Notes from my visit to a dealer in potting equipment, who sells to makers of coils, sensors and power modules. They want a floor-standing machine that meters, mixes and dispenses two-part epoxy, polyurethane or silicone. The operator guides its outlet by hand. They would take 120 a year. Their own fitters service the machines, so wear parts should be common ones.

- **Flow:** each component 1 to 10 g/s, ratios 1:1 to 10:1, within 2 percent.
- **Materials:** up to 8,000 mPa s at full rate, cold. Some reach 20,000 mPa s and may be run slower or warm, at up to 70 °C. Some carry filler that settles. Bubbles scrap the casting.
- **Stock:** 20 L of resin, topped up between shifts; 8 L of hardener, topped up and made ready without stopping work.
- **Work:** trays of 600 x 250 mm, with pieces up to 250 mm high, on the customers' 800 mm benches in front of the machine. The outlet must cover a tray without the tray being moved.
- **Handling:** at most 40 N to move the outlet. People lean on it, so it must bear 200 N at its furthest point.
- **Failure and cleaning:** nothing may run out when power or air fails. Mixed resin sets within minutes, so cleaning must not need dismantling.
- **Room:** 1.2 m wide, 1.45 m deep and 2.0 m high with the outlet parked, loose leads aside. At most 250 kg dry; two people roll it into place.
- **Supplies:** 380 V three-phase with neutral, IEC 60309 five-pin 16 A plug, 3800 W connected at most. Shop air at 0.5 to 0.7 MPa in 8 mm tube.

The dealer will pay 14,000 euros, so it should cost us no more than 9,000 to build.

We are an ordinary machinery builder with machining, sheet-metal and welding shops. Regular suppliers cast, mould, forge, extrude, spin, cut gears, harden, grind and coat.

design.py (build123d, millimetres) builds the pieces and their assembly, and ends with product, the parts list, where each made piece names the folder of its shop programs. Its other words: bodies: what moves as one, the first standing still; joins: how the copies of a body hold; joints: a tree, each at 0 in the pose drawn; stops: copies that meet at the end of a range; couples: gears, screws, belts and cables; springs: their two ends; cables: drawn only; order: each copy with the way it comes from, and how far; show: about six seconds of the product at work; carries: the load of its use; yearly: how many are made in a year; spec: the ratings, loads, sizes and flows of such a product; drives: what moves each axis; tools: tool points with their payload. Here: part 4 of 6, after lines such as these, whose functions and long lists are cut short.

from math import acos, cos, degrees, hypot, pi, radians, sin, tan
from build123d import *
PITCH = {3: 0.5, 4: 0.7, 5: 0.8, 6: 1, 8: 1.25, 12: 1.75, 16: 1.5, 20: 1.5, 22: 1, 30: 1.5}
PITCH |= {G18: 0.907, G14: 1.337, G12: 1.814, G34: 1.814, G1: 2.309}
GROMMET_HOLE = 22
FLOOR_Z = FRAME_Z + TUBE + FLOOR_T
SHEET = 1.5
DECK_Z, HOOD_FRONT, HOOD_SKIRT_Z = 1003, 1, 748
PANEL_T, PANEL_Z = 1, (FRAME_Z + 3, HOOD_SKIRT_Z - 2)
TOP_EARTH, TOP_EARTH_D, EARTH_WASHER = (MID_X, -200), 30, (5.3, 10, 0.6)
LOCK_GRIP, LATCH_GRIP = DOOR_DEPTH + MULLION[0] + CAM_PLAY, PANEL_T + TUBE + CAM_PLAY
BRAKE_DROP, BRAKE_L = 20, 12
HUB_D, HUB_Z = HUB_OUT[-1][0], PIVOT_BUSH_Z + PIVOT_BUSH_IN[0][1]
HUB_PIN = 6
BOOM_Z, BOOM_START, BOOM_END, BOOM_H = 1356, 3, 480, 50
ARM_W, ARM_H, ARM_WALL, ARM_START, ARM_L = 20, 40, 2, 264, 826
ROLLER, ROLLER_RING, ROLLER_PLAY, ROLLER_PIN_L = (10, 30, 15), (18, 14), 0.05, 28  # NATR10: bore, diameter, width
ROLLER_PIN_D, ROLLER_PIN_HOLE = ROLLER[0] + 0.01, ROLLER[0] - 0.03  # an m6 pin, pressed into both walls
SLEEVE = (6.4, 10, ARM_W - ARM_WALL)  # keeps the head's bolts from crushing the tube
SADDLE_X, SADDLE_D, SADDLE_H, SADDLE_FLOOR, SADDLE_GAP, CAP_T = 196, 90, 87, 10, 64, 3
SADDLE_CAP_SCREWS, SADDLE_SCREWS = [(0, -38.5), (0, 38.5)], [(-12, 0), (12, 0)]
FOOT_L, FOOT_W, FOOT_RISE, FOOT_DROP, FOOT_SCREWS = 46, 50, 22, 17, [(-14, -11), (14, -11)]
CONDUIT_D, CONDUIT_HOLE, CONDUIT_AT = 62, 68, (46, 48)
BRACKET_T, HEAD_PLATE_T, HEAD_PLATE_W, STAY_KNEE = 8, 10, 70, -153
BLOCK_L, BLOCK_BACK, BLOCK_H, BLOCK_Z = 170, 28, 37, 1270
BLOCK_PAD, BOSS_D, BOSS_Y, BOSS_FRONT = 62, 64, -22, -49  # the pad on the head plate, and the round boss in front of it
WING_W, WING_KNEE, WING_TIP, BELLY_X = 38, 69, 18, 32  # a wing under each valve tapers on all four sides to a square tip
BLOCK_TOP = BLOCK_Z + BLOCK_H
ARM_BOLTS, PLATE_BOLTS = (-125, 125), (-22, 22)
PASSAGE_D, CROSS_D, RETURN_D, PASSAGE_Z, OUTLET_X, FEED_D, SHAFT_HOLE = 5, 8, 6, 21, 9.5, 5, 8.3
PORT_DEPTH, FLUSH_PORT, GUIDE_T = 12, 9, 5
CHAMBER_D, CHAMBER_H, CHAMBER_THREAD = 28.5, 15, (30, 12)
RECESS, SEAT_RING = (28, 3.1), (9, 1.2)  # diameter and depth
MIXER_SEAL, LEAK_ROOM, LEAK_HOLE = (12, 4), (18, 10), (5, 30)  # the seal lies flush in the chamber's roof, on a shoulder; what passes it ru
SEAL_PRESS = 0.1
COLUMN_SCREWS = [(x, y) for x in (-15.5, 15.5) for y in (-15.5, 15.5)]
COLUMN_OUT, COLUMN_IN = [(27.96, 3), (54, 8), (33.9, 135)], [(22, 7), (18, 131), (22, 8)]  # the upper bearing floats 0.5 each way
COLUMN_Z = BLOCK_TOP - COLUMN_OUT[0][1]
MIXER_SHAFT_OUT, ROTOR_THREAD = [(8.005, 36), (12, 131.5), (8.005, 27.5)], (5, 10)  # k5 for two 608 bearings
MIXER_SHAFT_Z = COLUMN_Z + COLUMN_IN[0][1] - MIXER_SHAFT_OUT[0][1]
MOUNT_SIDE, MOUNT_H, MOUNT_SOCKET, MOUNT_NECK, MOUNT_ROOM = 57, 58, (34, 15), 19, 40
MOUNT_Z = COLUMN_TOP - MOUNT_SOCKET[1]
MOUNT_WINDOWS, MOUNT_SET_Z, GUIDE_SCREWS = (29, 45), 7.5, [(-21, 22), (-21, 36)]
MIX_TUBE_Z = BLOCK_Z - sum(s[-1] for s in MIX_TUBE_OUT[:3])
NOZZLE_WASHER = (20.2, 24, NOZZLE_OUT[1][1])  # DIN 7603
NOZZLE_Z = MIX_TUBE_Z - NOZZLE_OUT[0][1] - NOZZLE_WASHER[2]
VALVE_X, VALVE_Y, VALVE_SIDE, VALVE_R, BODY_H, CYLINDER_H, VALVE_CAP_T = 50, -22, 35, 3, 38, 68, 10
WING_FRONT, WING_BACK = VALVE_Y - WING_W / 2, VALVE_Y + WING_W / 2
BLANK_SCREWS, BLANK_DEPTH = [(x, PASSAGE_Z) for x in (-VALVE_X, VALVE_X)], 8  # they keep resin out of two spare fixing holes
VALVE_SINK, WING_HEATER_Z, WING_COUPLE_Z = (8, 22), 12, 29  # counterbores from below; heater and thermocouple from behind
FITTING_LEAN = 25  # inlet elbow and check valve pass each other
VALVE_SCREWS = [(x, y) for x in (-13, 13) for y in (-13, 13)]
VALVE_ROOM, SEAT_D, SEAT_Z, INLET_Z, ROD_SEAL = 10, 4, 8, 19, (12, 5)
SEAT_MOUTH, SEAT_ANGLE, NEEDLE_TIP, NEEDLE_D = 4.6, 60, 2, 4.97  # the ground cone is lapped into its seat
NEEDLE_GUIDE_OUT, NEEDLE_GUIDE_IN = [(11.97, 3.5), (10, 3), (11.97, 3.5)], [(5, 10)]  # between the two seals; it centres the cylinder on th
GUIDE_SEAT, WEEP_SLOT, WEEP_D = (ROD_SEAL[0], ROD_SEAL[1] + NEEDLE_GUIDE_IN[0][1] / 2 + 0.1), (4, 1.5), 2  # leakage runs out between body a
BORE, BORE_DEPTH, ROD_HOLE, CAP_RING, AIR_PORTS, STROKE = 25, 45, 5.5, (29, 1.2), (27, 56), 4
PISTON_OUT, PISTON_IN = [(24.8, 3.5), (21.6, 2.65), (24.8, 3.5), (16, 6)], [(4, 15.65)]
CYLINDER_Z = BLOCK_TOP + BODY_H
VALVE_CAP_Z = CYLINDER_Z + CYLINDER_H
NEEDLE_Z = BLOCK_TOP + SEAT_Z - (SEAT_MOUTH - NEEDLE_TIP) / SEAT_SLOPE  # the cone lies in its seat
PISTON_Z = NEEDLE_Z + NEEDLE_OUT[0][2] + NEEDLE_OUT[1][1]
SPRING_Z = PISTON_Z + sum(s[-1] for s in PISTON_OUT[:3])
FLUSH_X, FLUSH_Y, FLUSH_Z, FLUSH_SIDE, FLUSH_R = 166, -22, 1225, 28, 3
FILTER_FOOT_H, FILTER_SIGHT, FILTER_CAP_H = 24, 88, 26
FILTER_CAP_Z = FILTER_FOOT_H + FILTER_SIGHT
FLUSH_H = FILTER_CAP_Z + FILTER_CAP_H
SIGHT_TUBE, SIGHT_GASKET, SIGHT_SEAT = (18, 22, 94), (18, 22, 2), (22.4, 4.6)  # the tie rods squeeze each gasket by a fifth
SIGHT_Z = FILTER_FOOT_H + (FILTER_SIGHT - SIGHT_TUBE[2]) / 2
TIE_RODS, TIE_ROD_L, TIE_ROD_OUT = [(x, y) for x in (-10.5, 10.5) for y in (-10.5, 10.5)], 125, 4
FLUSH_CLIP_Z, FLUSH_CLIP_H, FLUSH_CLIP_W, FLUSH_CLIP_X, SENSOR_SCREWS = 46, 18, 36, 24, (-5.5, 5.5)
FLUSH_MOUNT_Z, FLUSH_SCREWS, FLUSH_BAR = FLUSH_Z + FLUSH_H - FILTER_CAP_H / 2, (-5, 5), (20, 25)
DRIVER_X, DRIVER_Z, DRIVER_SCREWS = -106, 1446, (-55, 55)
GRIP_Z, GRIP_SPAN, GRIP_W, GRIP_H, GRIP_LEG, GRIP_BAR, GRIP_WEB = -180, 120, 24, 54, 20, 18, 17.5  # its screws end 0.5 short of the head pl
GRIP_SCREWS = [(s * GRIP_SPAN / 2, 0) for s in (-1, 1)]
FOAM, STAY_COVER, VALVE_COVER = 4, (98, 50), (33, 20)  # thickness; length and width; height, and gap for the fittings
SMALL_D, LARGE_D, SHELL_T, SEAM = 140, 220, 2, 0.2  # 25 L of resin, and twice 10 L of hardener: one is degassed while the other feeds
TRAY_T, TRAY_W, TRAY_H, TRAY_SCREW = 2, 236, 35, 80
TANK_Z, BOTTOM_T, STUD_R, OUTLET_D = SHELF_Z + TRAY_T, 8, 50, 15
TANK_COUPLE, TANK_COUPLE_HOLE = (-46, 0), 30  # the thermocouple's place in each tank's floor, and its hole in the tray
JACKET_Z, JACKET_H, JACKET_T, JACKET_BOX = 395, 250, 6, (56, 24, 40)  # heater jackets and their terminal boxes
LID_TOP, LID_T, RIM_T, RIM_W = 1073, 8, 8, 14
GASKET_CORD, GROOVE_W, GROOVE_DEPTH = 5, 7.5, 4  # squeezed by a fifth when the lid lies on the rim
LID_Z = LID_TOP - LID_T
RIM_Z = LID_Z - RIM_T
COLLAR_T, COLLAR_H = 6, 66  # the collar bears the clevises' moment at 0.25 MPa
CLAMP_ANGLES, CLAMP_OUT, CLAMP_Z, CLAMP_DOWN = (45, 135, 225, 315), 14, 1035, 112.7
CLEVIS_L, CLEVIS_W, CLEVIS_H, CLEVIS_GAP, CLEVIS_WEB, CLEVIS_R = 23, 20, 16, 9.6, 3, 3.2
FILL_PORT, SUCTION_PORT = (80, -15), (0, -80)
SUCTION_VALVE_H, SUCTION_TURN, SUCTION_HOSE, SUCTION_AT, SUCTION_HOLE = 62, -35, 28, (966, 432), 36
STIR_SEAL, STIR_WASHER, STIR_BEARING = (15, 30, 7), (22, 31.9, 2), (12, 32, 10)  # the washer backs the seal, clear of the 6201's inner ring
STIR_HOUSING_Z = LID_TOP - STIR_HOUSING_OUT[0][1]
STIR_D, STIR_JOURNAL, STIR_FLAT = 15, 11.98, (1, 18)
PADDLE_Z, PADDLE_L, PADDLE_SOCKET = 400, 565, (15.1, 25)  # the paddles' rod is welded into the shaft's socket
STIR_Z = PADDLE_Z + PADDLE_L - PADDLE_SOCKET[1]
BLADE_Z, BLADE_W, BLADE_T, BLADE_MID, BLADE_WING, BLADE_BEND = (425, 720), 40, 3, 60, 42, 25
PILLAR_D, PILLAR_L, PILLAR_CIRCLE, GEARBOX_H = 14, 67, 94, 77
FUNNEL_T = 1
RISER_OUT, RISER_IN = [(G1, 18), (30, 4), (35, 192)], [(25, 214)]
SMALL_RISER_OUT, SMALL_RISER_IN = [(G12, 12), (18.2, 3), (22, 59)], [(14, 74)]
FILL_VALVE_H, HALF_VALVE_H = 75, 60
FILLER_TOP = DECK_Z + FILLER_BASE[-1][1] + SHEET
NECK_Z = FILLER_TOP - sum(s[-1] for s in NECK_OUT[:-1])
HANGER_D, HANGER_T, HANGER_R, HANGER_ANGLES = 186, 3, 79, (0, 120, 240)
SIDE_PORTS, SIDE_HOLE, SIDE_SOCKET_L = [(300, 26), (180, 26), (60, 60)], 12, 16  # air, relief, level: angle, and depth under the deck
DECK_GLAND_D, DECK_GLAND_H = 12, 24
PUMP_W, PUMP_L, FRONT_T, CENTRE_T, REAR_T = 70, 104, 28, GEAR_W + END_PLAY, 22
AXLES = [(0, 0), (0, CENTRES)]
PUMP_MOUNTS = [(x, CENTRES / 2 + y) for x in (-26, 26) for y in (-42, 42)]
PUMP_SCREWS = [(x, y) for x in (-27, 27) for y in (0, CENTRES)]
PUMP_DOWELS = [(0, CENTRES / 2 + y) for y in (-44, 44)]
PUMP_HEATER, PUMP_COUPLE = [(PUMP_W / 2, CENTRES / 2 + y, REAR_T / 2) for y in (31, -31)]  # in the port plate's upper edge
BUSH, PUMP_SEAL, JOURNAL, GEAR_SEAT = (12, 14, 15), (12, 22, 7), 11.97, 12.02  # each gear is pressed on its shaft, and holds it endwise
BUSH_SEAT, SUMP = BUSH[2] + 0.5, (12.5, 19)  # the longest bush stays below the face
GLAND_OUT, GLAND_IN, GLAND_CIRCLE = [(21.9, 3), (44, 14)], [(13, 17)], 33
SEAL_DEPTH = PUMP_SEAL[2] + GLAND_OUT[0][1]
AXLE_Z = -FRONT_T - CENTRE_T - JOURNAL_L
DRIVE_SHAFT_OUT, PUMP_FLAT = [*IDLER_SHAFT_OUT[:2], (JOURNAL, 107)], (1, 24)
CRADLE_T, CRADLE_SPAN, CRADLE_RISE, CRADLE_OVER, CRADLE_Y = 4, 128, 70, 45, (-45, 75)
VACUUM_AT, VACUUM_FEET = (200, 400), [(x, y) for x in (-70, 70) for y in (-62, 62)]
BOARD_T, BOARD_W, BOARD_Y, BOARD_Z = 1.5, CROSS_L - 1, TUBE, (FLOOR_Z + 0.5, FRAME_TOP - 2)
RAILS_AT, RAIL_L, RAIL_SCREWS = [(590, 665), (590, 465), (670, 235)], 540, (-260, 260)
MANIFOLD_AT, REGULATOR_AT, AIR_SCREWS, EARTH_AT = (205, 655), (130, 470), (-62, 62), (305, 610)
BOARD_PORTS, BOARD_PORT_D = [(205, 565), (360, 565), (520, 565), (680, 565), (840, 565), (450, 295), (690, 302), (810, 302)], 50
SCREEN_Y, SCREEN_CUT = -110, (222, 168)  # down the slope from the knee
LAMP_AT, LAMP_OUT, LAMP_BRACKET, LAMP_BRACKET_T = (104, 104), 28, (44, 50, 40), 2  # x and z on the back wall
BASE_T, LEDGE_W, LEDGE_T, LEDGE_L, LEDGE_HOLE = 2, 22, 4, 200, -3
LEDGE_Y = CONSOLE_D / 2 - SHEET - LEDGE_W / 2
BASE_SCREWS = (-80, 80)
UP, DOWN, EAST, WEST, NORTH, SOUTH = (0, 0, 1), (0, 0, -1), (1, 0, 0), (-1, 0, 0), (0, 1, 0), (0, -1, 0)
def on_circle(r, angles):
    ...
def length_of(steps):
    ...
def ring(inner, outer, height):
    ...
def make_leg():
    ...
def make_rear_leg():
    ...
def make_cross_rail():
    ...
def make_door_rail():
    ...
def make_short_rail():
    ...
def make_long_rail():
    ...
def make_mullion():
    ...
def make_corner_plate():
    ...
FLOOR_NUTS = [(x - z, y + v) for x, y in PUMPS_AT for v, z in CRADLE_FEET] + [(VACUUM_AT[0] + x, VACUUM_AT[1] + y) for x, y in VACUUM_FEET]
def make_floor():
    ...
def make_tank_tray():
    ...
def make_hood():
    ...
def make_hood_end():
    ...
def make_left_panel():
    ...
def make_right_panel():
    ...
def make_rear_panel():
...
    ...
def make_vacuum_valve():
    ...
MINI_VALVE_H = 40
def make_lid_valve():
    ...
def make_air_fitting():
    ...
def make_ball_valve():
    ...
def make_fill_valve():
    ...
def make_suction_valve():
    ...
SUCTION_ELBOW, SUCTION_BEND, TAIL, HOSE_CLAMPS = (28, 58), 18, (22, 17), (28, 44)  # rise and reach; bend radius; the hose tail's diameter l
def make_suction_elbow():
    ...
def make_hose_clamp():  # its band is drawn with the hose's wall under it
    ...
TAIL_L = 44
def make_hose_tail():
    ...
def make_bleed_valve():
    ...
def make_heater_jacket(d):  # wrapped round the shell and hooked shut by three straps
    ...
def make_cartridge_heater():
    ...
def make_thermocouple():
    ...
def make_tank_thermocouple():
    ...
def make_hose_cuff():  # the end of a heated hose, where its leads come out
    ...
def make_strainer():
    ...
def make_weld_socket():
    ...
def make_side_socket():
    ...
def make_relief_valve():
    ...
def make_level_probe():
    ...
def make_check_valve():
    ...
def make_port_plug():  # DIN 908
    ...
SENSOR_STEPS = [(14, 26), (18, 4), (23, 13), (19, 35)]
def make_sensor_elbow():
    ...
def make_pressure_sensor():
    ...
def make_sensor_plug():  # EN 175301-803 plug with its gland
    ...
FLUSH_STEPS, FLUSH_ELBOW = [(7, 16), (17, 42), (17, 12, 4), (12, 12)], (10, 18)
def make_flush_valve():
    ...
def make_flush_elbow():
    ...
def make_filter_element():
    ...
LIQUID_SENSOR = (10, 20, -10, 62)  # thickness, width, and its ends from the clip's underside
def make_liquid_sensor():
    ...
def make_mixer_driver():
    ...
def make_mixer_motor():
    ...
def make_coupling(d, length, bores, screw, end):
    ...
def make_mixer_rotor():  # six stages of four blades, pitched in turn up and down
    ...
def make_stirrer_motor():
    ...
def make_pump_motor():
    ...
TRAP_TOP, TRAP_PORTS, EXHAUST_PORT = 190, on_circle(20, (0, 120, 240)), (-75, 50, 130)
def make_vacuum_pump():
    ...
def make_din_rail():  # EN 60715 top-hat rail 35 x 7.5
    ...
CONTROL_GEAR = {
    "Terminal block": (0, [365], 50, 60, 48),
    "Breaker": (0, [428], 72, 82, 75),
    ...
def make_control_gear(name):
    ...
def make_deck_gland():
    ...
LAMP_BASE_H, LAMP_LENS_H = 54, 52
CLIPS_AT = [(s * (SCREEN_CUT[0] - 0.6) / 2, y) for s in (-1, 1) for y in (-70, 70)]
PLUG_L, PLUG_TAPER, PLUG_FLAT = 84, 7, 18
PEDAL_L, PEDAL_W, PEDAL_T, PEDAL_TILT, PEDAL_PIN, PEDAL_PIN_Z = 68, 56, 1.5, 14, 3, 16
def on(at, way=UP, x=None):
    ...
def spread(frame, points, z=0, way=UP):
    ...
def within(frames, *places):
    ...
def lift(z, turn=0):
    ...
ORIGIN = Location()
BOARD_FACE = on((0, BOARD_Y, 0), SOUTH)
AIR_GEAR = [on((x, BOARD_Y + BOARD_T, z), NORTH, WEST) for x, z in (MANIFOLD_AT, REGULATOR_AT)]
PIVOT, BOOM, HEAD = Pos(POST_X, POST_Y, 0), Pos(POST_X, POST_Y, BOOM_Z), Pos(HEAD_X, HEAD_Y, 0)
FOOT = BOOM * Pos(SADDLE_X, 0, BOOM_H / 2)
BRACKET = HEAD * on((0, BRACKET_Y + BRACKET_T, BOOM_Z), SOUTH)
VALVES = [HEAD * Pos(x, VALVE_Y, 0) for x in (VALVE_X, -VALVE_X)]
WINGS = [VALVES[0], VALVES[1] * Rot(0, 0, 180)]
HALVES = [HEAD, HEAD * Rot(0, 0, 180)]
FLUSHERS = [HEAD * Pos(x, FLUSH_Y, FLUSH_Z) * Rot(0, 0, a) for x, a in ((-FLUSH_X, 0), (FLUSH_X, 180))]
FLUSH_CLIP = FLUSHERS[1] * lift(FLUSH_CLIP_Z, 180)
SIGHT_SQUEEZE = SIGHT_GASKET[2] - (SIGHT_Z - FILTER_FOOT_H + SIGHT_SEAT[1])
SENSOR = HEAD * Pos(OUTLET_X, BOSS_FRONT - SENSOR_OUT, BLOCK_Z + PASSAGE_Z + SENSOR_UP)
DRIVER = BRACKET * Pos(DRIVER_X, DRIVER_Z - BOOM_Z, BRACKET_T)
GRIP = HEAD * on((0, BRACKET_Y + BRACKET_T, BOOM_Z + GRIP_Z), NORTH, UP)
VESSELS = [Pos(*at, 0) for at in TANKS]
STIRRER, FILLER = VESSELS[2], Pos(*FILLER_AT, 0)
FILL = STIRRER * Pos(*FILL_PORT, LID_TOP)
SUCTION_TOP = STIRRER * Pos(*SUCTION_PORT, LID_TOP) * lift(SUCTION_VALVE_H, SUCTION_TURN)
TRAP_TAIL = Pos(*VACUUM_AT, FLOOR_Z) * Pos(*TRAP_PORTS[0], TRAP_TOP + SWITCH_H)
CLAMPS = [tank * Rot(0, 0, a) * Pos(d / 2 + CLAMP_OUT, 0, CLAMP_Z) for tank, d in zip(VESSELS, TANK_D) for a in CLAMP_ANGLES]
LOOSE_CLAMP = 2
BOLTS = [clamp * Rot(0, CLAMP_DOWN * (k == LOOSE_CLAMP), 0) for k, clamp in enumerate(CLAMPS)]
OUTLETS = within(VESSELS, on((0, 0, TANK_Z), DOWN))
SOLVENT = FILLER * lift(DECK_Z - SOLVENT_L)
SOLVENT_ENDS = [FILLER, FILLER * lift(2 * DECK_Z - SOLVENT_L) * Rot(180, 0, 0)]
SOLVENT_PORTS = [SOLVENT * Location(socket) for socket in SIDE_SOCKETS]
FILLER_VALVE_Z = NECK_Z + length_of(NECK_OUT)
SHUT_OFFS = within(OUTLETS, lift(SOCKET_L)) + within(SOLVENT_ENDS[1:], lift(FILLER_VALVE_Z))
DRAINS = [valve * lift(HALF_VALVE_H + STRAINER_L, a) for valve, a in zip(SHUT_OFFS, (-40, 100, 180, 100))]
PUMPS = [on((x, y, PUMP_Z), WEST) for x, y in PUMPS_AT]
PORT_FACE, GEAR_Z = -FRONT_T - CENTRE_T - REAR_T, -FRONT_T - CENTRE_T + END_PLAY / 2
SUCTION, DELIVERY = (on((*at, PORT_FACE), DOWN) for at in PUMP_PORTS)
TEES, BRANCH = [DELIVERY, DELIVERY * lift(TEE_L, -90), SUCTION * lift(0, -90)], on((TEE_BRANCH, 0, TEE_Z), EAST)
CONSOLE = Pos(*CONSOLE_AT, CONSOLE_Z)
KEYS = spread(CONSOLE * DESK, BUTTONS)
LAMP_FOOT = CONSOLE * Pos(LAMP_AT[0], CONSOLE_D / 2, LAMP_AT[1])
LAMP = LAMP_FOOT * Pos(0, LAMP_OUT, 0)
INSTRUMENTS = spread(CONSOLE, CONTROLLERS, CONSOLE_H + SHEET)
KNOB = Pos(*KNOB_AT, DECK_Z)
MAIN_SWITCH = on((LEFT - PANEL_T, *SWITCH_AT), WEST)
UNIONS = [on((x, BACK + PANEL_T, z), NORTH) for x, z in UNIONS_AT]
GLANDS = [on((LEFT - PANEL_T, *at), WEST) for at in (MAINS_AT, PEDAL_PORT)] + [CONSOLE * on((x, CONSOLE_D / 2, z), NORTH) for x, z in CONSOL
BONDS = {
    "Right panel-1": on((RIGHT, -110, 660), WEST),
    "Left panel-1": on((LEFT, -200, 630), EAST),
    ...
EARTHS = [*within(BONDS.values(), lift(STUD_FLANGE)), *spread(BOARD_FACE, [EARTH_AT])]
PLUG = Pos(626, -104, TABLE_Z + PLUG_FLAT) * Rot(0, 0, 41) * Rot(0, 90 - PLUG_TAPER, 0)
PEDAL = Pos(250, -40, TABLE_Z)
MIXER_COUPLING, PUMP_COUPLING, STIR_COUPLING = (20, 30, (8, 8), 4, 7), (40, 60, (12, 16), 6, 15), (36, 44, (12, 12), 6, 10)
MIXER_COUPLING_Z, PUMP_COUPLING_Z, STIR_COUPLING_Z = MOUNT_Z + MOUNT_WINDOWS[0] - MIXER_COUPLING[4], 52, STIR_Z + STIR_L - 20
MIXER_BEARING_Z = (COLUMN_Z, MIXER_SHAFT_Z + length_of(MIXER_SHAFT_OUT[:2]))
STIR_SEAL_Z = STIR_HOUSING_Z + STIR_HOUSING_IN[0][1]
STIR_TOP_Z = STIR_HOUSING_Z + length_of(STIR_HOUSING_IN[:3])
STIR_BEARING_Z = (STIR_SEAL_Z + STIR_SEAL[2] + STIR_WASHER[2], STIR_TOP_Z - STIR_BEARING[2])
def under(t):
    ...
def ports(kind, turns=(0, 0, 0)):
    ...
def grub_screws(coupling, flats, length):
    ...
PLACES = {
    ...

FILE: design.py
    "Saddle cap": [FOOT * lift(FOOT_RISE + SADDLE_H)],
    "Saddle cap screw": spread(FOOT, SADDLE_CAP_SCREWS, FOOT_RISE + SADDLE_H + CAP_T),
    # head
    "Head bracket": [BRACKET],
    "Head plate": [BRACKET * lift(BRACKET_T)],
    "Bracket bolt": spread(BRACKET, [(x, 0) for x in ARM_BOLTS + PLATE_BOLTS], -ARM_W, DOWN),
    "Bolt sleeve": spread(BRACKET, [(x, 0) for x in ARM_BOLTS + PLATE_BOLTS], -ARM_W),
    "Bracket nut": spread(BRACKET, [(x, 0) for x in ARM_BOLTS], BRACKET_T),
    "Block screw": spread(BRACKET, BLOCK_BOLTS, 0, DOWN),
    "Mixing block": [HEAD * lift(BLOCK_Z)],
    "Blanking screw": [HEAD * on((x, WING_FRONT, BLOCK_Z + z), SOUTH) for x, z in BLANK_SCREWS],
    "Port plug": [HEAD * on((-OUTLET_X, BOSS_FRONT, BLOCK_Z + PASSAGE_Z), SOUTH)],
    "Valve body": within(WINGS, lift(BLOCK_TOP)),
    "Seat ring": within(VALVES, lift(BLOCK_TOP - SEAT_RING[1] / 2)),
    "Rod seal": within(VALVES, lift(CYLINDER_Z - GUIDE_SEAT[1]), under(-CYLINDER_Z - GUIDE_SEAT[1])),
    "Needle guide": within(VALVES, lift(CYLINDER_Z - length_of(NEEDLE_GUIDE_OUT) / 2)),
    "Air cylinder": within(VALVES, lift(CYLINDER_Z, 90)),
    "Valve screw": within(VALVES, *spread(ORIGIN, VALVE_SCREWS, BLOCK_Z + VALVE_SINK[1], DOWN)),
    "Needle": within(VALVES, lift(NEEDLE_Z)),
    "Piston": within(VALVES, lift(PISTON_Z)),
    "Piston ring": within(VALVES, lift(PISTON_Z + PISTON_OUT[0][1] + PISTON_OUT[1][1] / 2)),
    "Valve spring": within(VALVES, lift(SPRING_Z)),
    "Cap ring": within(VALVES, lift(VALVE_CAP_Z - CAP_RING[1] / 2)),
    "Cylinder cap": within(VALVES, lift(VALVE_CAP_Z)),
    "Cap screw": within(VALVES, *spread(ORIGIN, VALVE_SCREWS, VALVE_CAP_Z + VALVE_CAP_T)),
    "Stroke screw": within(VALVES, lift(PISTON_Z + length_of(PISTON_OUT) + STROKE + 40)),
    "Stroke nut": within(VALVES, lift(VALVE_CAP_Z + VALVE_CAP_T)),
    "Air elbow": [valve * on((VALVE_SIDE / 2, 0, CYLINDER_Z + z), EAST) * Rot(0, 0, a) for valve in VALVES for z, a in zip(AIR_PORTS, (55, 30))],
    "Inlet elbow": within(WINGS, on((VALVE_SIDE / 2, 0, BLOCK_TOP + INLET_Z), EAST) * Rot(0, 0, FITTING_LEAN)),
    "Check valve": within(WINGS, on((BLOCK_L / 2 - VALVE_X, 0, BLOCK_Z + PASSAGE_Z), EAST) * Rot(0, 0, -FITTING_LEAN)),
    "Sensor elbow": [HEAD * on((OUTLET_X, BOSS_FRONT, BLOCK_Z + PASSAGE_Z), SOUTH, UP)],
    "Pressure sensor": [SENSOR],
    "Sensor plug": [SENSOR * lift(length_of(SENSOR_STEPS))],
    "Mixer column": [HEAD * lift(COLUMN_Z)],
    "Column screw": spread(HEAD, COLUMN_SCREWS, BLOCK_TOP + COLUMN_OUT[1][1]),
    "Chamber ring": [HEAD * lift(BLOCK_Z + CHAMBER_H - 0.75)],
    "Mixer seal": [HEAD * lift(BLOCK_Z + CHAMBER_H)],
    "Mixer outer ring": [HEAD * lift(z) for z in MIXER_BEARING_Z],
    "Mixer shaft": [HEAD * lift(MIXER_SHAFT_Z, -90)],
    "Mixer rotor": [HEAD * lift(MIXER_SHAFT_Z)],
    "Mixer coupling": [HEAD * lift(MIXER_COUPLING_Z, -90)],
    "Mixer grub screw": within([HEAD * lift(MIXER_COUPLING_Z, -90)], *grub_screws(MIXER_COUPLING, (3.5, 3.5), 6)),
    "Motor mount": [HEAD * lift(MOUNT_Z)],
    "Mount screw": within(HALVES, on((0, COLUMN_OUT[2][0] / 2 + 12, MOUNT_Z + MOUNT_SET_Z), NORTH)),
    "Mixer motor": [HEAD * lift(MOUNT_Z + MOUNT_H, -90)],
    "Motor screw": spread(HEAD, MOTOR_SCREWS, MOUNT_Z + MOUNT_H + 5),
    "Hose guide": [HEAD * on((0, -MOUNT_SIDE / 2, MOUNT_Z), SOUTH)],
    "Guide screw": spread(HEAD * on((0, -MOUNT_SIDE / 2, MOUNT_Z), SOUTH), GUIDE_SCREWS, GUIDE_T),
    "Mixing tube": [HEAD * lift(MIX_TUBE_Z)],
    "Nozzle washer": [HEAD * lift(MIX_TUBE_Z - NOZZLE_WASHER[2])],
    "Nozzle": [HEAD * lift(NOZZLE_Z)],
    "Head handle": [GRIP],
    "Head handle screw": spread(GRIP, GRIP_SCREWS, GRIP_WEB),
    "Stay cover": [GRIP],
    "Valve cover": [place for wing, valve in zip(WINGS, VALVES) for place in (wing * lift(BLOCK_TOP + 2), valve * lift(CYLINDER_Z + 1), valve * lift(CYLINDER_Z + 1 + VALVE_COVER[0]))],  # the weep slot stays free
    "Tube cover": [HEAD * lift(MIX_TUBE_Z)],
    "Flush spacer": spread(BRACKET, [(x, FLUSH_MOUNT_Z - BOOM_Z) for x in (-FLUSH_X, FLUSH_X)], BRACKET_T),
    "Filter foot": FLUSHERS,
    "Sight gasket": within(FLUSHERS, lift(SIGHT_Z - SIGHT_GASKET[2] + SIGHT_SQUEEZE / 2), lift(SIGHT_Z + SIGHT_TUBE[2] - SIGHT_SQUEEZE / 2)),
    "Sight glass": within(FLUSHERS, lift(SIGHT_Z)),
    "Filter element": within(FLUSHERS, under(-FILTER_CAP_Z - SIGHT_SEAT[1])),
    "Filter cap": within(FLUSHERS, lift(FILTER_CAP_Z)),
    "Tie rod": within(FLUSHERS, *spread(ORIGIN, TIE_RODS, FLUSH_H + TIE_ROD_OUT)),
    "Tie nut": within(FLUSHERS, *spread(ORIGIN, TIE_RODS, FLUSH_H)),
    "Flush valve": within(FLUSHERS, lift(FLUSH_H)),
    "Flush elbow": within(FLUSHERS, on((FLUSH_SIDE / 2, 0, FLUSH_H - FILTER_CAP_H / 2), EAST, DOWN), lift(FLUSH_H + length_of(FLUSH_STEPS), 180)),
    "Flush clip": [FLUSH_CLIP],
    "Clip screw": [FLUSH_CLIP * Pos(*TIE_RODS[0], FLUSH_CLIP_H / 2) * on((0, -10, 0), SOUTH)],
    "Liquid sensor": [FLUSH_CLIP],
    "Sensor screw": [FLUSH_CLIP * on((FLUSH_CLIP_X + LIQUID_SENSOR[0], y, FLUSH_CLIP_H / 2), EAST) for y in SENSOR_SCREWS],
    "Flush screw": spread(BRACKET, FLUSH_BOLTS, 0, DOWN),
    "Mixer driver": [DRIVER],
    "Driver screw": spread(DRIVER, [(0, z) for z in DRIVER_SCREWS], -BRACKET_T, DOWN),
    # tanks
    **{f"{size} {name}": within(tanks, lift(z)) for size, tanks in (("Small", VESSELS[:2]), ("Large", VESSELS[2:])) for name, z in (("bottom", TANK_Z), ("rim", RIM_Z), ("gasket", LID_Z - GROOVE_DEPTH / 2), ("lid", LID_Z))},
    "Small shell": within(VESSELS[:2], lift(TANK_Z + BOTTOM_T, 90)),
    "Large shell": within(VESSELS[2:], lift(TANK_Z + BOTTOM_T, 90)),
    "Small collar": within(VESSELS[:2], lift(RIM_Z - COLLAR_H)),
    "Large collar": within(VESSELS[2:], lift(RIM_Z - COLLAR_H)),
    "Tank stud": within(OUTLETS, *spread(ORIGIN, on_circle(STUD_R, (0, 120, 240)))),
    "Tank nut": within(OUTLETS, *spread(ORIGIN, on_circle(STUD_R, (0, 120, 240)), TRAY_T)),
    "Weld socket": OUTLETS,
    "Tank thermocouple": within(VESSELS, on((*TANK_COUPLE, TANK_Z), DOWN)),
    "Small heater": within(VESSELS[:2], lift(JACKET_Z)),
    "Large heater": within(VESSELS[2:], lift(JACKET_Z)),
    "Ball valve": SHUT_OFFS[:3] + within(SOLVENT_ENDS, lift(FILLER_VALVE_Z)),
    "Strainer": within(SHUT_OFFS, lift(HALF_VALVE_H)),
    "Outlet tee": DRAINS[1:2],
    "Outlet elbow": DRAINS[:1] + DRAINS[2:],
    "Clevis": within(CLAMPS, on((-CLAMP_OUT, 0, 0), EAST)),
    "Clevis pin": within(CLAMPS, on((0, -CLEVIS_W / 2, 0), NORTH)),
    "Swing bolt": BOLTS,

    "Eye nut": [bolt * lift(LID_TOP - CLAMP_Z + 2 * PITCH[8] * (k == LOOSE_CLAMP), 90 * (k % 2)) for k, bolt in enumerate(BOLTS)],
    "Vent valve": ports("vent", (-60, -60)),
    "Bleed valve": ports("bleed"),
    "Air valve": ports("air"),
    "Air fitting": within(ports("air"), lift(MINI_VALVE_H)) + [SOLVENT_PORTS[0] * lift(SIDE_SOCKET_L)],
    "Lid elbow": ports("vacuum", (10, -5)),
    "Suction valve": [STIRRER * Pos(*SUCTION_PORT, LID_TOP)],
    "Suction elbow": [SUCTION_TOP],
    "Hose clamp": [SUCTION_TOP * on((x, 0, SUCTION_ELBOW[0]), EAST) for x in HOSE_CLAMPS] + [TRAP_TAIL * lift(TAIL_L - 16)],
    "Hose tail": [TRAP_TAIL],
    "Relief valve": ports("relief") + [SOLVENT_PORTS[1] * lift(SIDE_SOCKET_L)],
    "Level probe": ports("level"),
    "Fill valve": [FILL],
    "Riser": [FILL * lift(FILL_VALVE_H - length_of(RISER_OUT[:2]))],
    "Funnel": [FILL * lift(FILL_VALVE_H + RISER_OUT[2][1] + FUNNEL_T)],
    "Filler base": within(SOLVENT_ENDS, under(SHEET - FILLER_TOP)),
    "Filler neck": within(SOLVENT_ENDS, lift(NECK_Z)),
    "Solvent shell": [SOLVENT],
    "Side socket": SOLVENT_PORTS,
    "Level switch": [SOLVENT_PORTS[2] * lift(SIDE_SOCKET_L)],
    "Tank hanger": [FILLER * lift(DECK_Z - SHEET - STUD_FLANGE - HANGER_T)],
    "Hanger stud": spread(FILLER, HANGER_STUDS, DECK_Z - SHEET, DOWN),
    "Hanger nut": spread(FILLER, HANGER_STUDS, DECK_Z - SHEET - STUD_FLANGE - HANGER_T, DOWN),
    "Small riser": [FILLER * lift(FILLER_VALVE_Z + HALF_VALVE_H - length_of(SMALL_RISER_OUT[:2]))],
    "Small funnel": [FILLER * lift(FILLER_VALVE_Z + HALF_VALVE_H + SMALL_RISER_OUT[2][1] + FUNNEL_T)],
    "Stirrer housing": [STIRRER * lift(STIR_HOUSING_Z)],
    "Stirrer seal": [STIRRER * lift(STIR_SEAL_Z)],
    "Stirrer outer ring": [STIRRER * lift(z) for z in STIR_BEARING_Z],
    "Stirrer spacer": [STIRRER * lift(STIR_BEARING_Z[0] + STIR_BEARING[2])],
    "Seal washer": [STIRRER * lift(STIR_SEAL_Z + STIR_SEAL[2])],
    "Bore circlip": [STIRRER * lift(STIR_TOP_Z)],
    "Shaft circlip": [STIRRER * lift(STIR_TOP_Z)],
    "Stirrer shaft": [STIRRER * lift(STIR_Z, 180)],
    "Paddle rod": [STIRRER * lift(PADDLE_Z)],
    "Stirrer blade": [STIRRER * lift(z, 90 * k) * Pos(0, STIR_D / 2, 0) for k, z in enumerate(BLADE_Z)],
    "Stirrer coupling": [STIRRER * lift(STIR_COUPLING_Z, 180)],
    "Stirrer grub screw": within([STIRRER * lift(STIR_COUPLING_Z, 180)], *grub_screws(STIR_COUPLING, (STIR_JOURNAL / 2 - STIR_FLAT[0], 5), 10)),
    "Coupling guard": [STIRRER * lift(LID_TOP)],
    "Motor pillar": spread(STIRRER, PILLARS, LID_Z),
    "Stirrer motor": [STIRRER * lift(LID_TOP + PILLAR_L, 180)],
    "Gearbox screw": spread(STIRRER, PILLARS, LID_TOP + PILLAR_L + GEARBOX_H),
    # pumps
    "Pump cradle": PUMPS,
    "Cradle screw": spread(ORIGIN, FLOOR_NUTS[:-4], FLOOR_Z + CRADLE_T) + spread(ORIGIN, FLOOR_NUTS[-4:], FLOOR_Z + 5),
    "Pump front plate": within(PUMPS, lift(-FRONT_T)),
    "Pump centre plate": within(PUMPS, lift(-FRONT_T - CENTRE_T)),
    "Pump port plate": within(PUMPS, lift(PORT_FACE)),
    "Pump bush": within(PUMPS, *spread(ORIGIN, AXLES, BUSH_SEAT - BUSH[2] - FRONT_T), *spread(ORIGIN, AXLES, -FRONT_T - CENTRE_T - BUSH_SEAT)),
    "Pump gear": within(PUMPS, *[Pos(*at, 0) * lift(GEAR_Z, 90) for at in AXLES]),
    "Pump key": within(PUMPS, *[Pos(*at, 0) * lift(AXLE_Z, 90) for at in AXLES]),
    "Pump shaft": within(PUMPS, lift(AXLE_Z, 90)),
    "Idler shaft": within(PUMPS, Pos(*AXLES[1], 0) * lift(AXLE_Z, 90)),
    "Pump dowel": within(PUMPS, *spread(ORIGIN, PUMP_DOWELS, PORT_FACE + 9)),
    "Pump screw": within(PUMPS, *spread(ORIGIN, PUMP_SCREWS, PORT_FACE, DOWN)),
    "Pump bolt": within(PUMPS, *spread(ORIGIN, PUMP_MOUNTS, PORT_FACE, DOWN)),
    "Pump nut": within(PUMPS, *spread(ORIGIN, PUMP_MOUNTS, CRADLE_T)),
    "Pump seal": within(PUMPS, lift(-SEAL_DEPTH)),
    "Pump gland": within(PUMPS, lift(-GLAND_OUT[0][1])),
    "Gland screw": within(PUMPS, *spread(ORIGIN, GLAND_SCREWS, GLAND_OUT[1][1])),
    "Hose nipple": within(PUMPS, SUCTION * lift(TEE_L), TEES[2] * BRANCH),
    "Hose cuff": within(PUMPS, DELIVERY * lift(2 * TEE_L)),
    "Cartridge heater": within(PUMPS, lift(PORT_FACE) * on(PUMP_HEATER, EAST)) + within(VALVES, on((0, WING_W / 2, BLOCK_Z + WING_HEATER_Z), NORTH)),
    "Thermocouple": within(PUMPS, lift(PORT_FACE) * on(PUMP_COUPLE, EAST)) + within(VALVES, on((0, WING_W / 2, BLOCK_Z + WING_COUPLE_Z), NORTH)),
    "Pump tee": within(PUMPS, *TEES),
    "Pressure switch": within(PUMPS, TEES[0] * BRANCH),
    "Bypass valve": within(PUMPS, TEES[1] * BRANCH),
    "Pump coupling": within(PUMPS, lift(PUMP_COUPLING_Z, 90)),
    "Pump grub screw": within(within(PUMPS, lift(PUMP_COUPLING_Z, 90)), *grub_screws(PUMP_COUPLING, (JOURNAL / 2 - PUMP_FLAT[0], 7), 12)),
    "Pump motor": within(PUMPS, lift(CRADLE_SPAN, 90)),
    "Reducer screw": within(PUMPS, *spread(ORIGIN, REDUCER_SCREWS, CRADLE_SPAN - CRADLE_T, DOWN)),
    "Vacuum pump": [Pos(*VACUUM_AT, FLOOR_Z)],
    "Vacuum valve": spread(Pos(*VACUUM_AT, FLOOR_Z), TRAP_PORTS, TRAP_TOP),
    # controls
    "Electrical plate": [BOARD_FACE * lift(-BOARD_T)],
    "Plate grommet": spread(BOARD_FACE, BOARD_PORTS, -BOARD_T - 1.5),
    "Plate screw": spread(BOARD_FACE, BOARD_SCREWS, -BOARD_T, DOWN),
    "Earth stud": spread(BOARD_FACE, [EARTH_AT], -BOARD_T),
    "Bonding stud": list(BONDS.values()),
    "Earth washer": EARTHS,
    "Earth nut": within(EARTHS, lift(EARTH_WASHER[2])),
    "DIN rail": spread(BOARD_FACE, RAILS_AT),
    "Gear screw": spread(BOARD_FACE, BOARD_PILOTS[:-4], 1) + spread(BOARD_FACE, BOARD_PILOTS[-4:], -BOARD_T - 3, DOWN),
    **{name: spread(BOARD_FACE, [(x, RAILS_AT[gear[0]][1]) for x in gear[1]]) for name, gear in CONTROL_GEAR.items()},
    "Valve manifold": AIR_GEAR[:1],
    "Air regulator": AIR_GEAR[1:],
    "Console wall": [CONSOLE],
    "Console top": [CONSOLE],
    "Console base": [CONSOLE],
    "Console ledge": [CONSOLE * lift(BASE_T, a) * Pos(0, LEDGE_Y, 0) for a in (0, 180)],
    "Base screw": spread(CONSOLE, [(x, s * (LEDGE_Y + LEDGE_HOLE)) for x in BASE_SCREWS for s in (-1, 1)], 0, DOWN),
    "Rubber foot": spread(CONSOLE, [(x, y) for x in (-120, 120) for y in (-135, 135)]),
    "Touch panel": [CONSOLE * DESK * Pos(0, SCREEN_Y, 0)],
    "Panel clip": [CONSOLE * DESK * Pos(x, SCREEN_Y + y, 0) * Rot(0, 0, 180 * (x < 0)) for x, y in CLIPS_AT],
    "Stop button": KEYS[:1],
    "Key switch": KEYS[1:2],
    "Start button": KEYS[2:],
    "Main switch": [MAIN_SWITCH],
    "Contact block": within(KEYS, under(SHEET)),
    "Switch block": [MAIN_SWITCH * under(PANEL_T)],
    "Temperature controller": INSTRUMENTS,
    "Controller clip": within(INSTRUMENTS, under(SHEET)),
    "Lamp bracket": [LAMP_FOOT],
    "Lamp base": [LAMP],
    "Lamp lens": [LAMP * lift(LAMP_BASE_H)],
    "Lamp cap": [LAMP * lift(LAMP_BASE_H + LAMP_LENS_H)],
    "Speed dial": [KNOB],
    "Speed knob": [KNOB * lift(1.5)],
    "Air inlet": UNIONS[:1],
    "Exhaust union": UNIONS[1:],
    "Cable gland": GLANDS,
    "Gland nut": within(UNIONS + GLANDS[:2], under(PANEL_T)) + within(GLANDS[2:], under(SHEET)),
    "Panel nut": [LAMP * under(LAMP_BRACKET_T), KNOB * under(SHEET)],
    "Plug body": [PLUG],
    "Plug shroud": [PLUG * lift(PLUG_L)],
    "Pedal": [PEDAL],
    "Treadle": [PEDAL * lift(PEDAL_PIN_Z) * Rot(0, -PEDAL_TILT, 0)],
}
# The second piece of a bought unit lies where its first does
PARTNERS = {
    "Castor wheel": "Castor", "Roller ring": "Roller core", "Mixer inner ring": "Mixer outer ring", "Stirrer inner ring": "Stirrer outer ring",
    "Mixer motor shaft": "Mixer motor", "Stirrer motor shaft": "Stirrer motor", "Pump motor shaft": "Pump motor", "Suction handle": "Suction valve",
    "Driver terminals": "Mixer driver", "Vent handle": "Vent valve", "Air handle": "Air valve", "Ball valve handle": "Ball valve",
    "Fill handle": "Fill valve", "Touch glass": "Touch panel", "Lock insert": "Lock housing", "Latch wing": "Latch housing", "Hinge flap": "Hinge leaf",
    "Controller display": "Temperature controller",
}
PLACES |= {second: PLACES[first] for second, first in PARTNERS.items()}


def placed(name, piece):
    return [place * piece for place in PLACES[name]]


CAP_SCREWS = {
    "Saddle screw": (5, 20), "Bracket bolt": (6, 35), "Block screw": (5, 25), "Valve screw": (4, 60), "Cap screw": (4, 16), "Column screw": (4, 16),
    "Motor screw": (4, 12), "Flush screw": (4, 60), "Driver screw": (4, 16), "Gearbox screw": (5, 90), "Cradle screw": (6, 12), "Pump screw": (6, 45),
    "Pump bolt": (6, 80), "Gland screw": (4, 20), "Reducer screw": (6, 12), "Sensor screw": (4, 16), "Head handle screw": (5, 25),
}
BUTTON_SCREWS = {"Handle screw": (4, 10), "Joint screw": (4, 12), "Foot screw": (5, 8), "Saddle cap screw": (4, 10), "Guide screw": (4, 12), "Base screw": (4, 8), "Cam screw": (5, 8), "Blanking screw": (4, 6), "Clip screw": (4, 8)}
SET_SCREWS = {"Keeper screw": (4, 5), "Stroke screw": (6, 40), "Mixer grub screw": (4, 6), "Mount screw": (5, 12), "Stirrer grub screw": (6, 10), "Pump grub screw": (6, 12)}
O_RINGS = {"Seat ring": (6, 1.5), "Piston ring": (21.5, 2), "Cap ring": (26, 1.5), "Chamber ring": (24, 2)}
SEALS = {"Rod seal": (5, *ROD_SEAL), "Mixer seal": (8, *MIXER_SEAL), "Stirrer seal": STIR_SEAL, "Pump seal": PUMP_SEAL}

if __name__ == "__main__":
    assembly = Compound(children=[
        *placed("Leg", make_leg()),  # Leg
        *placed("Rear leg", make_rear_leg()),  # Rear leg
        *placed("Cross rail", make_cross_rail()),  # Cross rail
        *placed("Door rail", make_door_rail()),  # Door rail
        *placed("Mullion", make_mullion()),  # Mullion
        *placed("Short rail", make_short_rail()),  # Short rail
        *placed("Long rail", make_long_rail()),  # Long rail
        *placed("Corner plate", make_corner_plate()),  # Corner plate
        *placed("Castor", make_castor()),  # Castor
        *placed("Levelling foot", make_levelling_foot()),  # Levelling foot
        *placed("Foot nut", make_nut(12)),  # Foot nut
        *placed("Floor", make_floor()),  # Floor
        *placed("Clinch nut", make_clinch_nut()),  # Clinch nut
        *placed("Floor screw", make_tapping_screw(13)),  # Floor screw
        *placed("Tank tray", make_tank_tray()),  # Tank tray
        *placed("Tray screw", make_tapping_screw(13)),  # Tray screw
        *placed("Hood", make_hood()),  # Hood
        *placed("Hood end", make_hood_end()),  # Hood end
        *placed("Hood screw", make_tapping_screw(13)),  # Hood screw
        *placed("Grommet", make_grommet(GROMMET_HOLE, SHEET, 16)),  # Grommet
        *placed("Conduit grommet", make_grommet(CONDUIT_HOLE, SHEET, 64)),  # Conduit grommet
        *placed("Hose grommet", make_grommet(SUCTION_HOLE, SHEET, SUCTION_HOSE + 2)),  # Hose grommet
        *placed("Deck gland", make_deck_gland()),  # Deck gland
        *placed("Deck nut", make_nut(DECK_GLAND_D, 3)),  # Deck nut
        *placed("Warning sign", make_warning_sign()),  # Warning sign
        *placed("Left panel", make_left_panel()),  # Left panel
        *placed("Right panel", make_right_panel()),  # Right panel
        *placed("Rear panel", make_rear_panel()),  # Rear panel
        *placed("Panel screw", make_tapping_screw(13)),  # Panel screw
        *placed("Door", make_door()),  # Door
        *placed("Door nut", make_nut(8)),  # Door nut
        *placed("Door pivot", make_pivot_screw()),  # Door pivot
        *placed("Door bush", make_door_bush()),  # Door bush
        *placed("Door handle", make_door_handle()),  # Door handle
        *placed("Handle screw", make_button_screw(*BUTTON_SCREWS["Handle screw"])),  # Handle screw
        *placed("Lock housing", make_lock_housing(LOCK_GRIP)),  # Lock housing
        *placed("Lock insert", make_lock_insert()),  # Lock insert
        *placed("Latch housing", make_lock_housing(LATCH_GRIP)),  # Latch housing
        *placed("Latch wing", make_latch_wing()),  # Latch wing
        *placed("Lock nut", make_nut(22)),  # Lock nut
        *placed("Lock cam", make_lock_cam()),  # Lock cam
        *placed("Cam screw", make_button_screw(*BUTTON_SCREWS["Cam screw"])),  # Cam screw
        *placed("Service door", make_service_door()),  # Service door
        *placed("Hinge leaf", make_hinge_leaf(-1)),  # Hinge leaf
        *placed("Hinge flap", make_hinge_leaf(1)),  # Hinge flap
        *placed("Worktop", make_worktop()),  # Worktop
        *placed("Worktop seal", make_worktop_seal()),  # Worktop seal
        *placed("Worktop corner", make_worktop_corner()),  # Worktop corner
        *placed("Worktop core", make_worktop_core()),  # Worktop core
        *placed("Worktop screw", make_tapping_screw(16)),  # Worktop screw
        *placed("Post", make_post()),  # Post
        *placed("Post gusset", make_post_gusset()),  # Post gusset
        *placed("Pivot housing", make_pivot_housing()),  # Pivot housing
        *placed("Pivot spacer", make_pivot_spacer()),  # Pivot spacer
        *placed("Pivot bush", make_pivot_bush()),  # Pivot bush
        *placed("Spindle", make_spindle()),  # Spindle
        *placed("Circlip", make_circlip(*CIRCLIPS["Circlip"])),  # Circlip
        *placed("Boom hub", make_boom_hub()),  # Boom hub
        *placed("Hub pin", make_pin(HUB_PIN, HUB_D)),  # Hub pin
        *placed("Keeper screw", make_set_screw(*SET_SCREWS["Keeper screw"])),  # Keeper screw
        *placed("Brake screw", make_set_screw(8, BRAKE_L)),  # Brake screw
        *placed("Brake nut", make_nut(8, 4)),  # Brake nut
        *placed("Boom", make_boom()),  # Boom
        *placed("Inner boom", make_inner_boom()),  # Inner boom
        *placed("Tail slider", make_tail_slider()),  # Tail slider
        *placed("Slider pin", make_pin(ROLLER_PIN_D, ROLLER_PIN_L)),  # Slider pin
        *placed("Roller pin", make_pin(ROLLER_PIN_D, ARM_W)),  # Roller pin
        *placed("Roller core", make_roller_core()),  # Roller core
        *placed("Tube plug", make_tube_plug()),  # Tube plug
        *placed("Liner", make_liner()),  # Liner
        *placed("Clamp pad", make_clamp_pad()),  # Clamp pad
        *placed("Joint plate", make_joint_plate()),  # Joint plate
        *placed("Joint screw", make_button_screw(*BUTTON_SCREWS["Joint screw"])),  # Joint screw
        *placed("Lock lever", make_lock_lever()),  # Lock lever
        *placed("Saddle foot", make_saddle_foot()),  # Saddle foot
        *placed("Foot screw", make_button_screw(*BUTTON_SCREWS["Foot screw"])),  # Foot screw
        *placed("Saddle", make_saddle()),  # Saddle
        *placed("Saddle screw", make_cap_screw(*CAP_SCREWS["Saddle screw"])),  # Saddle screw
        *placed("Saddle cap", make_saddle_cap()),  # Saddle cap
        *placed("Saddle cap screw", make_button_screw(*BUTTON_SCREWS["Saddle cap screw"])),  # Saddle cap screw
        *placed("Head bracket", make_head_bracket()),  # Head bracket
        *placed("Head plate", make_head_plate()),  # Head plate
        *placed("Bracket bolt", make_cap_screw(*CAP_SCREWS["Bracket bolt"])),  # Bracket bolt
        *placed("Bolt sleeve", ring(*SLEEVE)),  # Bolt sleeve
        *placed("Bracket nut", make_nut(6)),  # Bracket nut
        *placed("Block screw", make_cap_screw(*CAP_SCREWS["Block screw"])),  # Block screw
        *placed("Mixing block", make_mixing_block()),  # Mixing block
        *placed("Blanking screw", make_button_screw(*BUTTON_SCREWS["Blanking screw"])),  # Blanking screw
        *placed("Port plug", make_port_plug()),  # Port plug
        *placed("Valve body", make_valve_body()),  # Valve body
        *placed("Seat ring", make_o_ring(*O_RINGS["Seat ring"])),  # Seat ring
        *placed("Rod seal", make_ptfe_seal(NEEDLE_D, *ROD_SEAL)),  # Rod seal
        *placed("Needle guide", make_needle_guide()),  # Needle guide
        *placed("Air cylinder", make_air_cylinder()),  # Air cylinder
        *placed("Valve screw", make_cap_screw(*CAP_SCREWS["Valve screw"])),  # Valve screw
        *placed("Needle", make_needle()),  # Needle
        *placed("Piston", make_piston()),  # Piston
        *placed("Piston ring", make_o_ring(*O_RINGS["Piston ring"])),  # Piston ring
        *placed("Valve spring", make_valve_spring()),  # Valve spring
        *placed("Cap ring", make_o_ring(*O_RINGS["Cap ring"])),  # Cap ring
        *placed("Cylinder cap", make_cylinder_cap()),  # Cylinder cap
        *placed("Cap screw", make_cap_screw(*CAP_SCREWS["Cap screw"])),  # Cap screw
        *placed("Stroke screw", make_set_screw(*SET_SCREWS["Stroke screw"])),  # Stroke screw
        *placed("Stroke nut", make_nut(6)),  # Stroke nut
        *placed("Air elbow", make_air_elbow()),  # Air elbow
        *placed("Inlet elbow", make_inlet_elbow()),  # Inlet elbow
        *placed("Check valve", make_check_valve()),  # Check valve
        *placed("Sensor elbow", make_sensor_elbow()),  # Sensor elbow
        *placed("Pressure sensor", make_pressure_sensor()),  # Pressure sensor
        *placed("Sensor plug", make_sensor_plug()),  # Sensor plug
        *placed("Mixer column", make_mixer_column()),  # Mixer column
        *placed("Column screw", make_cap_screw(*CAP_SCREWS["Column screw"])),  # Column screw
        *placed("Chamber ring", make_o_ring(*O_RINGS["Chamber ring"])),  # Chamber ring
        *placed("Mixer seal", make_ptfe_seal(MIXER_SHAFT_OUT[0][0], MIXER_SEAL[0] + SEAL_PRESS, MIXER_SEAL[1])),  # Mixer seal
        *placed("Mixer outer ring", make_outer_ring(8, 22, 7)),  # Mixer outer ring
        *placed("Mixer shaft", make_mixer_shaft()),  # Mixer shaft
        *placed("Mixer rotor", make_mixer_rotor()),  # Mixer rotor
        *placed("Mixer coupling", make_coupling(*MIXER_COUPLING)),  # Mixer coupling
        *placed("Mixer grub screw", make_set_screw(*SET_SCREWS["Mixer grub screw"])),  # Mixer grub screw
        *placed("Motor mount", make_motor_mount()),  # Motor mount
        *placed("Mount screw", make_set_screw(*SET_SCREWS["Mount screw"])),  # Mount screw
        *placed("Mixer motor", make_mixer_motor()),  # Mixer motor
        *placed("Motor screw", make_cap_screw(*CAP_SCREWS["Motor screw"])),  # Motor screw
        *placed("Hose guide", make_hose_guide()),  # Hose guide
        *placed("Guide screw", make_button_screw(*BUTTON_SCREWS["Guide screw"])),  # Guide screw
        *placed("Mixing tube", make_mixing_tube()),  # Mixing tube
        *placed("Nozzle washer", ring(*NOZZLE_WASHER)),  # Nozzle washer
        *placed("Nozzle", make_nozzle()),  # Nozzle
        *placed("Head handle", make_head_handle()),  # Head handle
        *placed("Head handle screw", make_cap_screw(*CAP_SCREWS["Head handle screw"])),  # Head handle screw
        *placed("Stay cover", make_stay_cover()),  # Stay cover
        *placed("Valve cover", make_valve_cover()),  # Valve cover
        *placed("Tube cover", make_tube_cover()),  # Tube cover
        *placed("Flush spacer", make_flush_spacer()),  # Flush spacer
        *placed("Filter foot", make_filter_foot()),  # Filter foot
        *placed("Sight gasket", ring(*SIGHT_GASKET)),  # Sight gasket
        *placed("Sight glass", ring(*SIGHT_TUBE)),  # Sight glass
        *placed("Filter element", make_filter_element()),  # Filter element
        *placed("Filter cap", make_filter_cap()),  # Filter cap
        *placed("Tie rod", make_tie_rod()),  # Tie rod
        *placed("Tie nut", make_nut(4)),  # Tie nut
        *placed("Flush valve", make_flush_valve()),  # Flush valve
        *placed("Flush elbow", make_flush_elbow()),  # Flush elbow
        *placed("Flush clip", make_flush_clip()),  # Flush clip
        *placed("Clip screw", make_button_screw(*BUTTON_SCREWS["Clip screw"])),  # Clip screw
        *placed("Liquid sensor", make_liquid_sensor()),  # Liquid sensor
        *placed("Sensor screw", make_cap_screw(*CAP_SCREWS["Sensor screw"])),  # Sensor screw
        *placed("Flush screw", make_cap_screw(*CAP_SCREWS["Flush screw"])),  # Flush screw
        *placed("Mixer driver", make_mixer_driver()),  # Mixer driver
        *placed("Driver screw", make_cap_screw(*CAP_SCREWS["Driver screw"])),  # Driver screw
        *placed("Small bottom", make_small_bottom()),  # Small bottom
        *placed("Small rim", make_small_rim()),  # Small rim
        *placed("Small gasket", make_small_gasket()),  # Small gasket
        *placed("Small lid", make_small_lid()),  # Small lid
        *placed("Large bottom", make_large_bottom()),  # Large bottom
        *placed("Large rim", make_large_rim()),  # Large rim
        *placed("Large gasket", make_large_gasket()),  # Large gasket
        *placed("Large lid", make_large_lid()),  # Large lid
        *placed("Small shell", make_small_shell()),  # Small shell
        *placed("Large shell", make_large_shell()),  # Large shell
        *placed("Small collar", make_small_collar()),  # Small collar
        *placed("Large collar", make_large_collar()),  # Large collar
        *placed("Tank stud", make_pin(8, 16)),  # Tank stud
        *placed("Tank nut", make_nut(8, 9.2)),  # Tank nut
        *placed("Weld socket", make_weld_socket()),  # Weld socket
        *placed("Tank thermocouple", make_tank_thermocouple()),  # Tank thermocouple
        *placed("Small heater", make_heater_jacket(SMALL_D)),  # Small heater
        *placed("Large heater", make_heater_jacket(LARGE_D)),  # Large heater
        *placed("Ball valve", make_ball_valve()),  # Ball valve
        *placed("Strainer", make_strainer()),  # Strainer
        *placed("Outlet tee", make_outlet_tee()),  # Outlet tee
        *placed("Outlet elbow", make_outlet_elbow()),  # Outlet elbow
        *placed("Clevis", make_clevis()),  # Clevis
        *placed("Clevis pin", make_pin(8, CLEVIS_W)),  # Clevis pin
        *placed("Swing bolt", make_swing_bolt()),  # Swing bolt
        *placed("Eye nut", make_eye_nut()),  # Eye nut
        *placed("Vent valve", make_lid_valve()),  # Vent valve
        *placed("Bleed valve", make_bleed_valve()),  # Bleed valve
        *placed("Air valve", make_lid_valve()),  # Air valve
        *placed("Air fitting", make_air_fitting()),  # Air fitting
        *placed("Lid elbow", make_lid_elbow()),  # Lid elbow
        *placed("Suction valve", make_suction_valve()),  # Suction valve
        *placed("Suction elbow", make_suction_elbow()),  # Suction elbow
        *placed("Hose clamp", make_hose_clamp()),  # Hose clamp
        *placed("Hose tail", make_hose_tail()),  # Hose tail
        *placed("Relief valve", make_relief_valve()),  # Relief valve
        *placed("Level probe", make_level_probe()),  # Level probe
        *placed("Fill valve", make_fill_valve()),  # Fill valve
        *placed("Riser", make_riser()),  # Riser
        *placed("Funnel", make_funnel()),  # Funnel
        *placed("Filler base", make_filler_base()),  # Filler base
        *placed("Filler neck", make_filler_neck()),  # Filler neck
        *placed("Solvent shell", make_solvent_shell()),  # Solvent shell
        *placed("Side socket", make_side_socket()),  # Side socket
        *placed("Level switch", make_pressure_switch()),  # Level switch
        *placed("Tank hanger", make_tank_hanger()),  # Tank hanger
        *placed("Hanger stud", make_hanger_stud()),  # Hanger stud
        *placed("Hanger nut", make_nut(8, 9.2)),  # Hanger nut
        *placed("Small riser", make_small_riser()),  # Small riser
        *placed("Small funnel", make_small_funnel()),  # Small funnel
        *placed("Stirrer housing", make_stirrer_housing()),  # Stirrer housing
        *placed("Stirrer seal", ring(*SEALS["Stirrer seal"])),  # Stirrer seal
        *placed("Stirrer outer ring", make_outer_ring(*STIR_BEARING)),  # Stirrer outer ring
        *placed("Stirrer spacer", make_stirrer_spacer()),  # Stirrer spacer
        *placed("Seal washer", ring(*STIR_WASHER)),  # Seal washer
        *placed("Bore circlip", make_circlip(*CIRCLIPS["Bore circlip"])),  # Bore circlip
        *placed("Shaft circlip", make_circlip(*CIRCLIPS["Shaft circlip"])),  # Shaft circlip
        *placed("Stirrer shaft", make_stirrer_shaft()),  # Stirrer shaft
        *placed("Paddle rod", make_paddle_rod()),  # Paddle rod
        *placed("Stirrer blade", make_stirrer_blade()),  # Stirrer blade
        *placed("Stirrer coupling", make_coupling(*STIR_COUPLING)),  # Stirrer coupling
        *placed("Stirrer grub screw", make_set_screw(*SET_SCREWS["Stirrer grub screw"])),  # Stirrer grub screw
        *placed("Coupling guard", make_coupling_guard()),  # Coupling guard
        *placed("Motor pillar", make_motor_pillar()),  # Motor pillar
        *placed("Stirrer motor", make_stirrer_motor()),  # Stirrer motor
        *placed("Gearbox screw", make_cap_screw(*CAP_SCREWS["Gearbox screw"])),  # Gearbox screw
        *placed("Pump cradle", make_pump_cradle()),  # Pump cradle
        *placed("Cradle screw", make_cap_screw(*CAP_SCREWS["Cradle screw"])),  # Cradle screw
        *placed("Pump front plate", make_pump_front_plate()),  # Pump front plate
        *placed("Pump centre plate", make_pump_centre_plate()),  # Pump centre plate
        *placed("Pump port plate", make_pump_port_plate()),  # Pump port plate
        *placed("Pump bush", ring(*BUSH)),  # Pump bush
        *placed("Pump gear", make_pump_gear()),  # Pump gear
        *placed("Pump key", make_key()),  # Pump key
        *placed("Pump shaft", make_pump_shaft()),  # Pump shaft
        *placed("Idler shaft", make_idler_shaft()),  # Idler shaft
        *placed("Pump dowel", make_pin(6, 40)),  # Pump dowel
        *placed("Pump screw", make_cap_screw(*CAP_SCREWS["Pump screw"])),  # Pump screw
        *placed("Pump bolt", make_cap_screw(*CAP_SCREWS["Pump bolt"])),  # Pump bolt
        *placed("Pump nut", make_nut(6, 7)),  # Pump nut
        *placed("Pump seal", ring(*SEALS["Pump seal"])),  # Pump seal

        *placed("Pump gland", make_pump_gland()),  # Pump gland
        *placed("Gland screw", make_cap_screw(*CAP_SCREWS["Gland screw"])),  # Gland screw
        *placed("Hose nipple", make_hose_nipple()),  # Hose nipple
        *placed("Hose cuff", make_hose_cuff()),  # Hose cuff
        *placed("Cartridge heater", make_cartridge_heater()),  # Cartridge heater
        *placed("Thermocouple", make_thermocouple()),  # Thermocouple
        *placed("Pump tee", make_pump_tee()),  # Pump tee
        *placed("Pressure switch", make_pressure_switch()),  # Pressure switch
        *placed("Bypass valve", make_bypass_valve()),  # Bypass valve
        *placed("Pump coupling", make_coupling(*PUMP_COUPLING)),  # Pump coupling
        *placed("Pump grub screw", make_set_screw(*SET_SCREWS["Pump grub screw"])),  # Pump grub screw
        *placed("Pump motor", make_pump_motor()),  # Pump motor
        *placed("Reducer screw", make_cap_screw(*CAP_SCREWS["Reducer screw"])),  # Reducer screw
        *placed("Vacuum pump", make_vacuum_pump()),  # Vacuum pump
        *placed("Vacuum valve", make_vacuum_valve()),  # Vacuum valve
        *placed("Electrical plate", make_electrical_plate()),  # Electrical plate
        *placed("Plate grommet", make_grommet(BOARD_PORT_D, BOARD_T, 46)),  # Plate grommet
        *placed("Plate screw", make_tapping_screw(13)),  # Plate screw
        *placed("Earth stud", make_pin(5, 12)),  # Earth stud
        *placed("Bonding stud", make_bonding_stud()),  # Bonding stud
        *placed("Earth washer", ring(*EARTH_WASHER)),  # Earth washer
        *placed("Earth nut", make_nut(5)),  # Earth nut
        *placed("DIN rail", make_din_rail()),  # DIN rail
        *placed("Gear screw", make_tapping_screw(9.5)),  # Gear screw
        *placed("Terminal block", make_control_gear("Terminal block")),  # Terminal block
        *placed("Breaker", make_control_gear("Breaker")),  # Breaker
        *placed("Contactor", make_control_gear("Contactor")),  # Contactor
        *placed("Safety relay", make_control_gear("Safety relay")),  # Safety relay
        *placed("Control supply", make_control_gear("Control supply")),  # Control supply
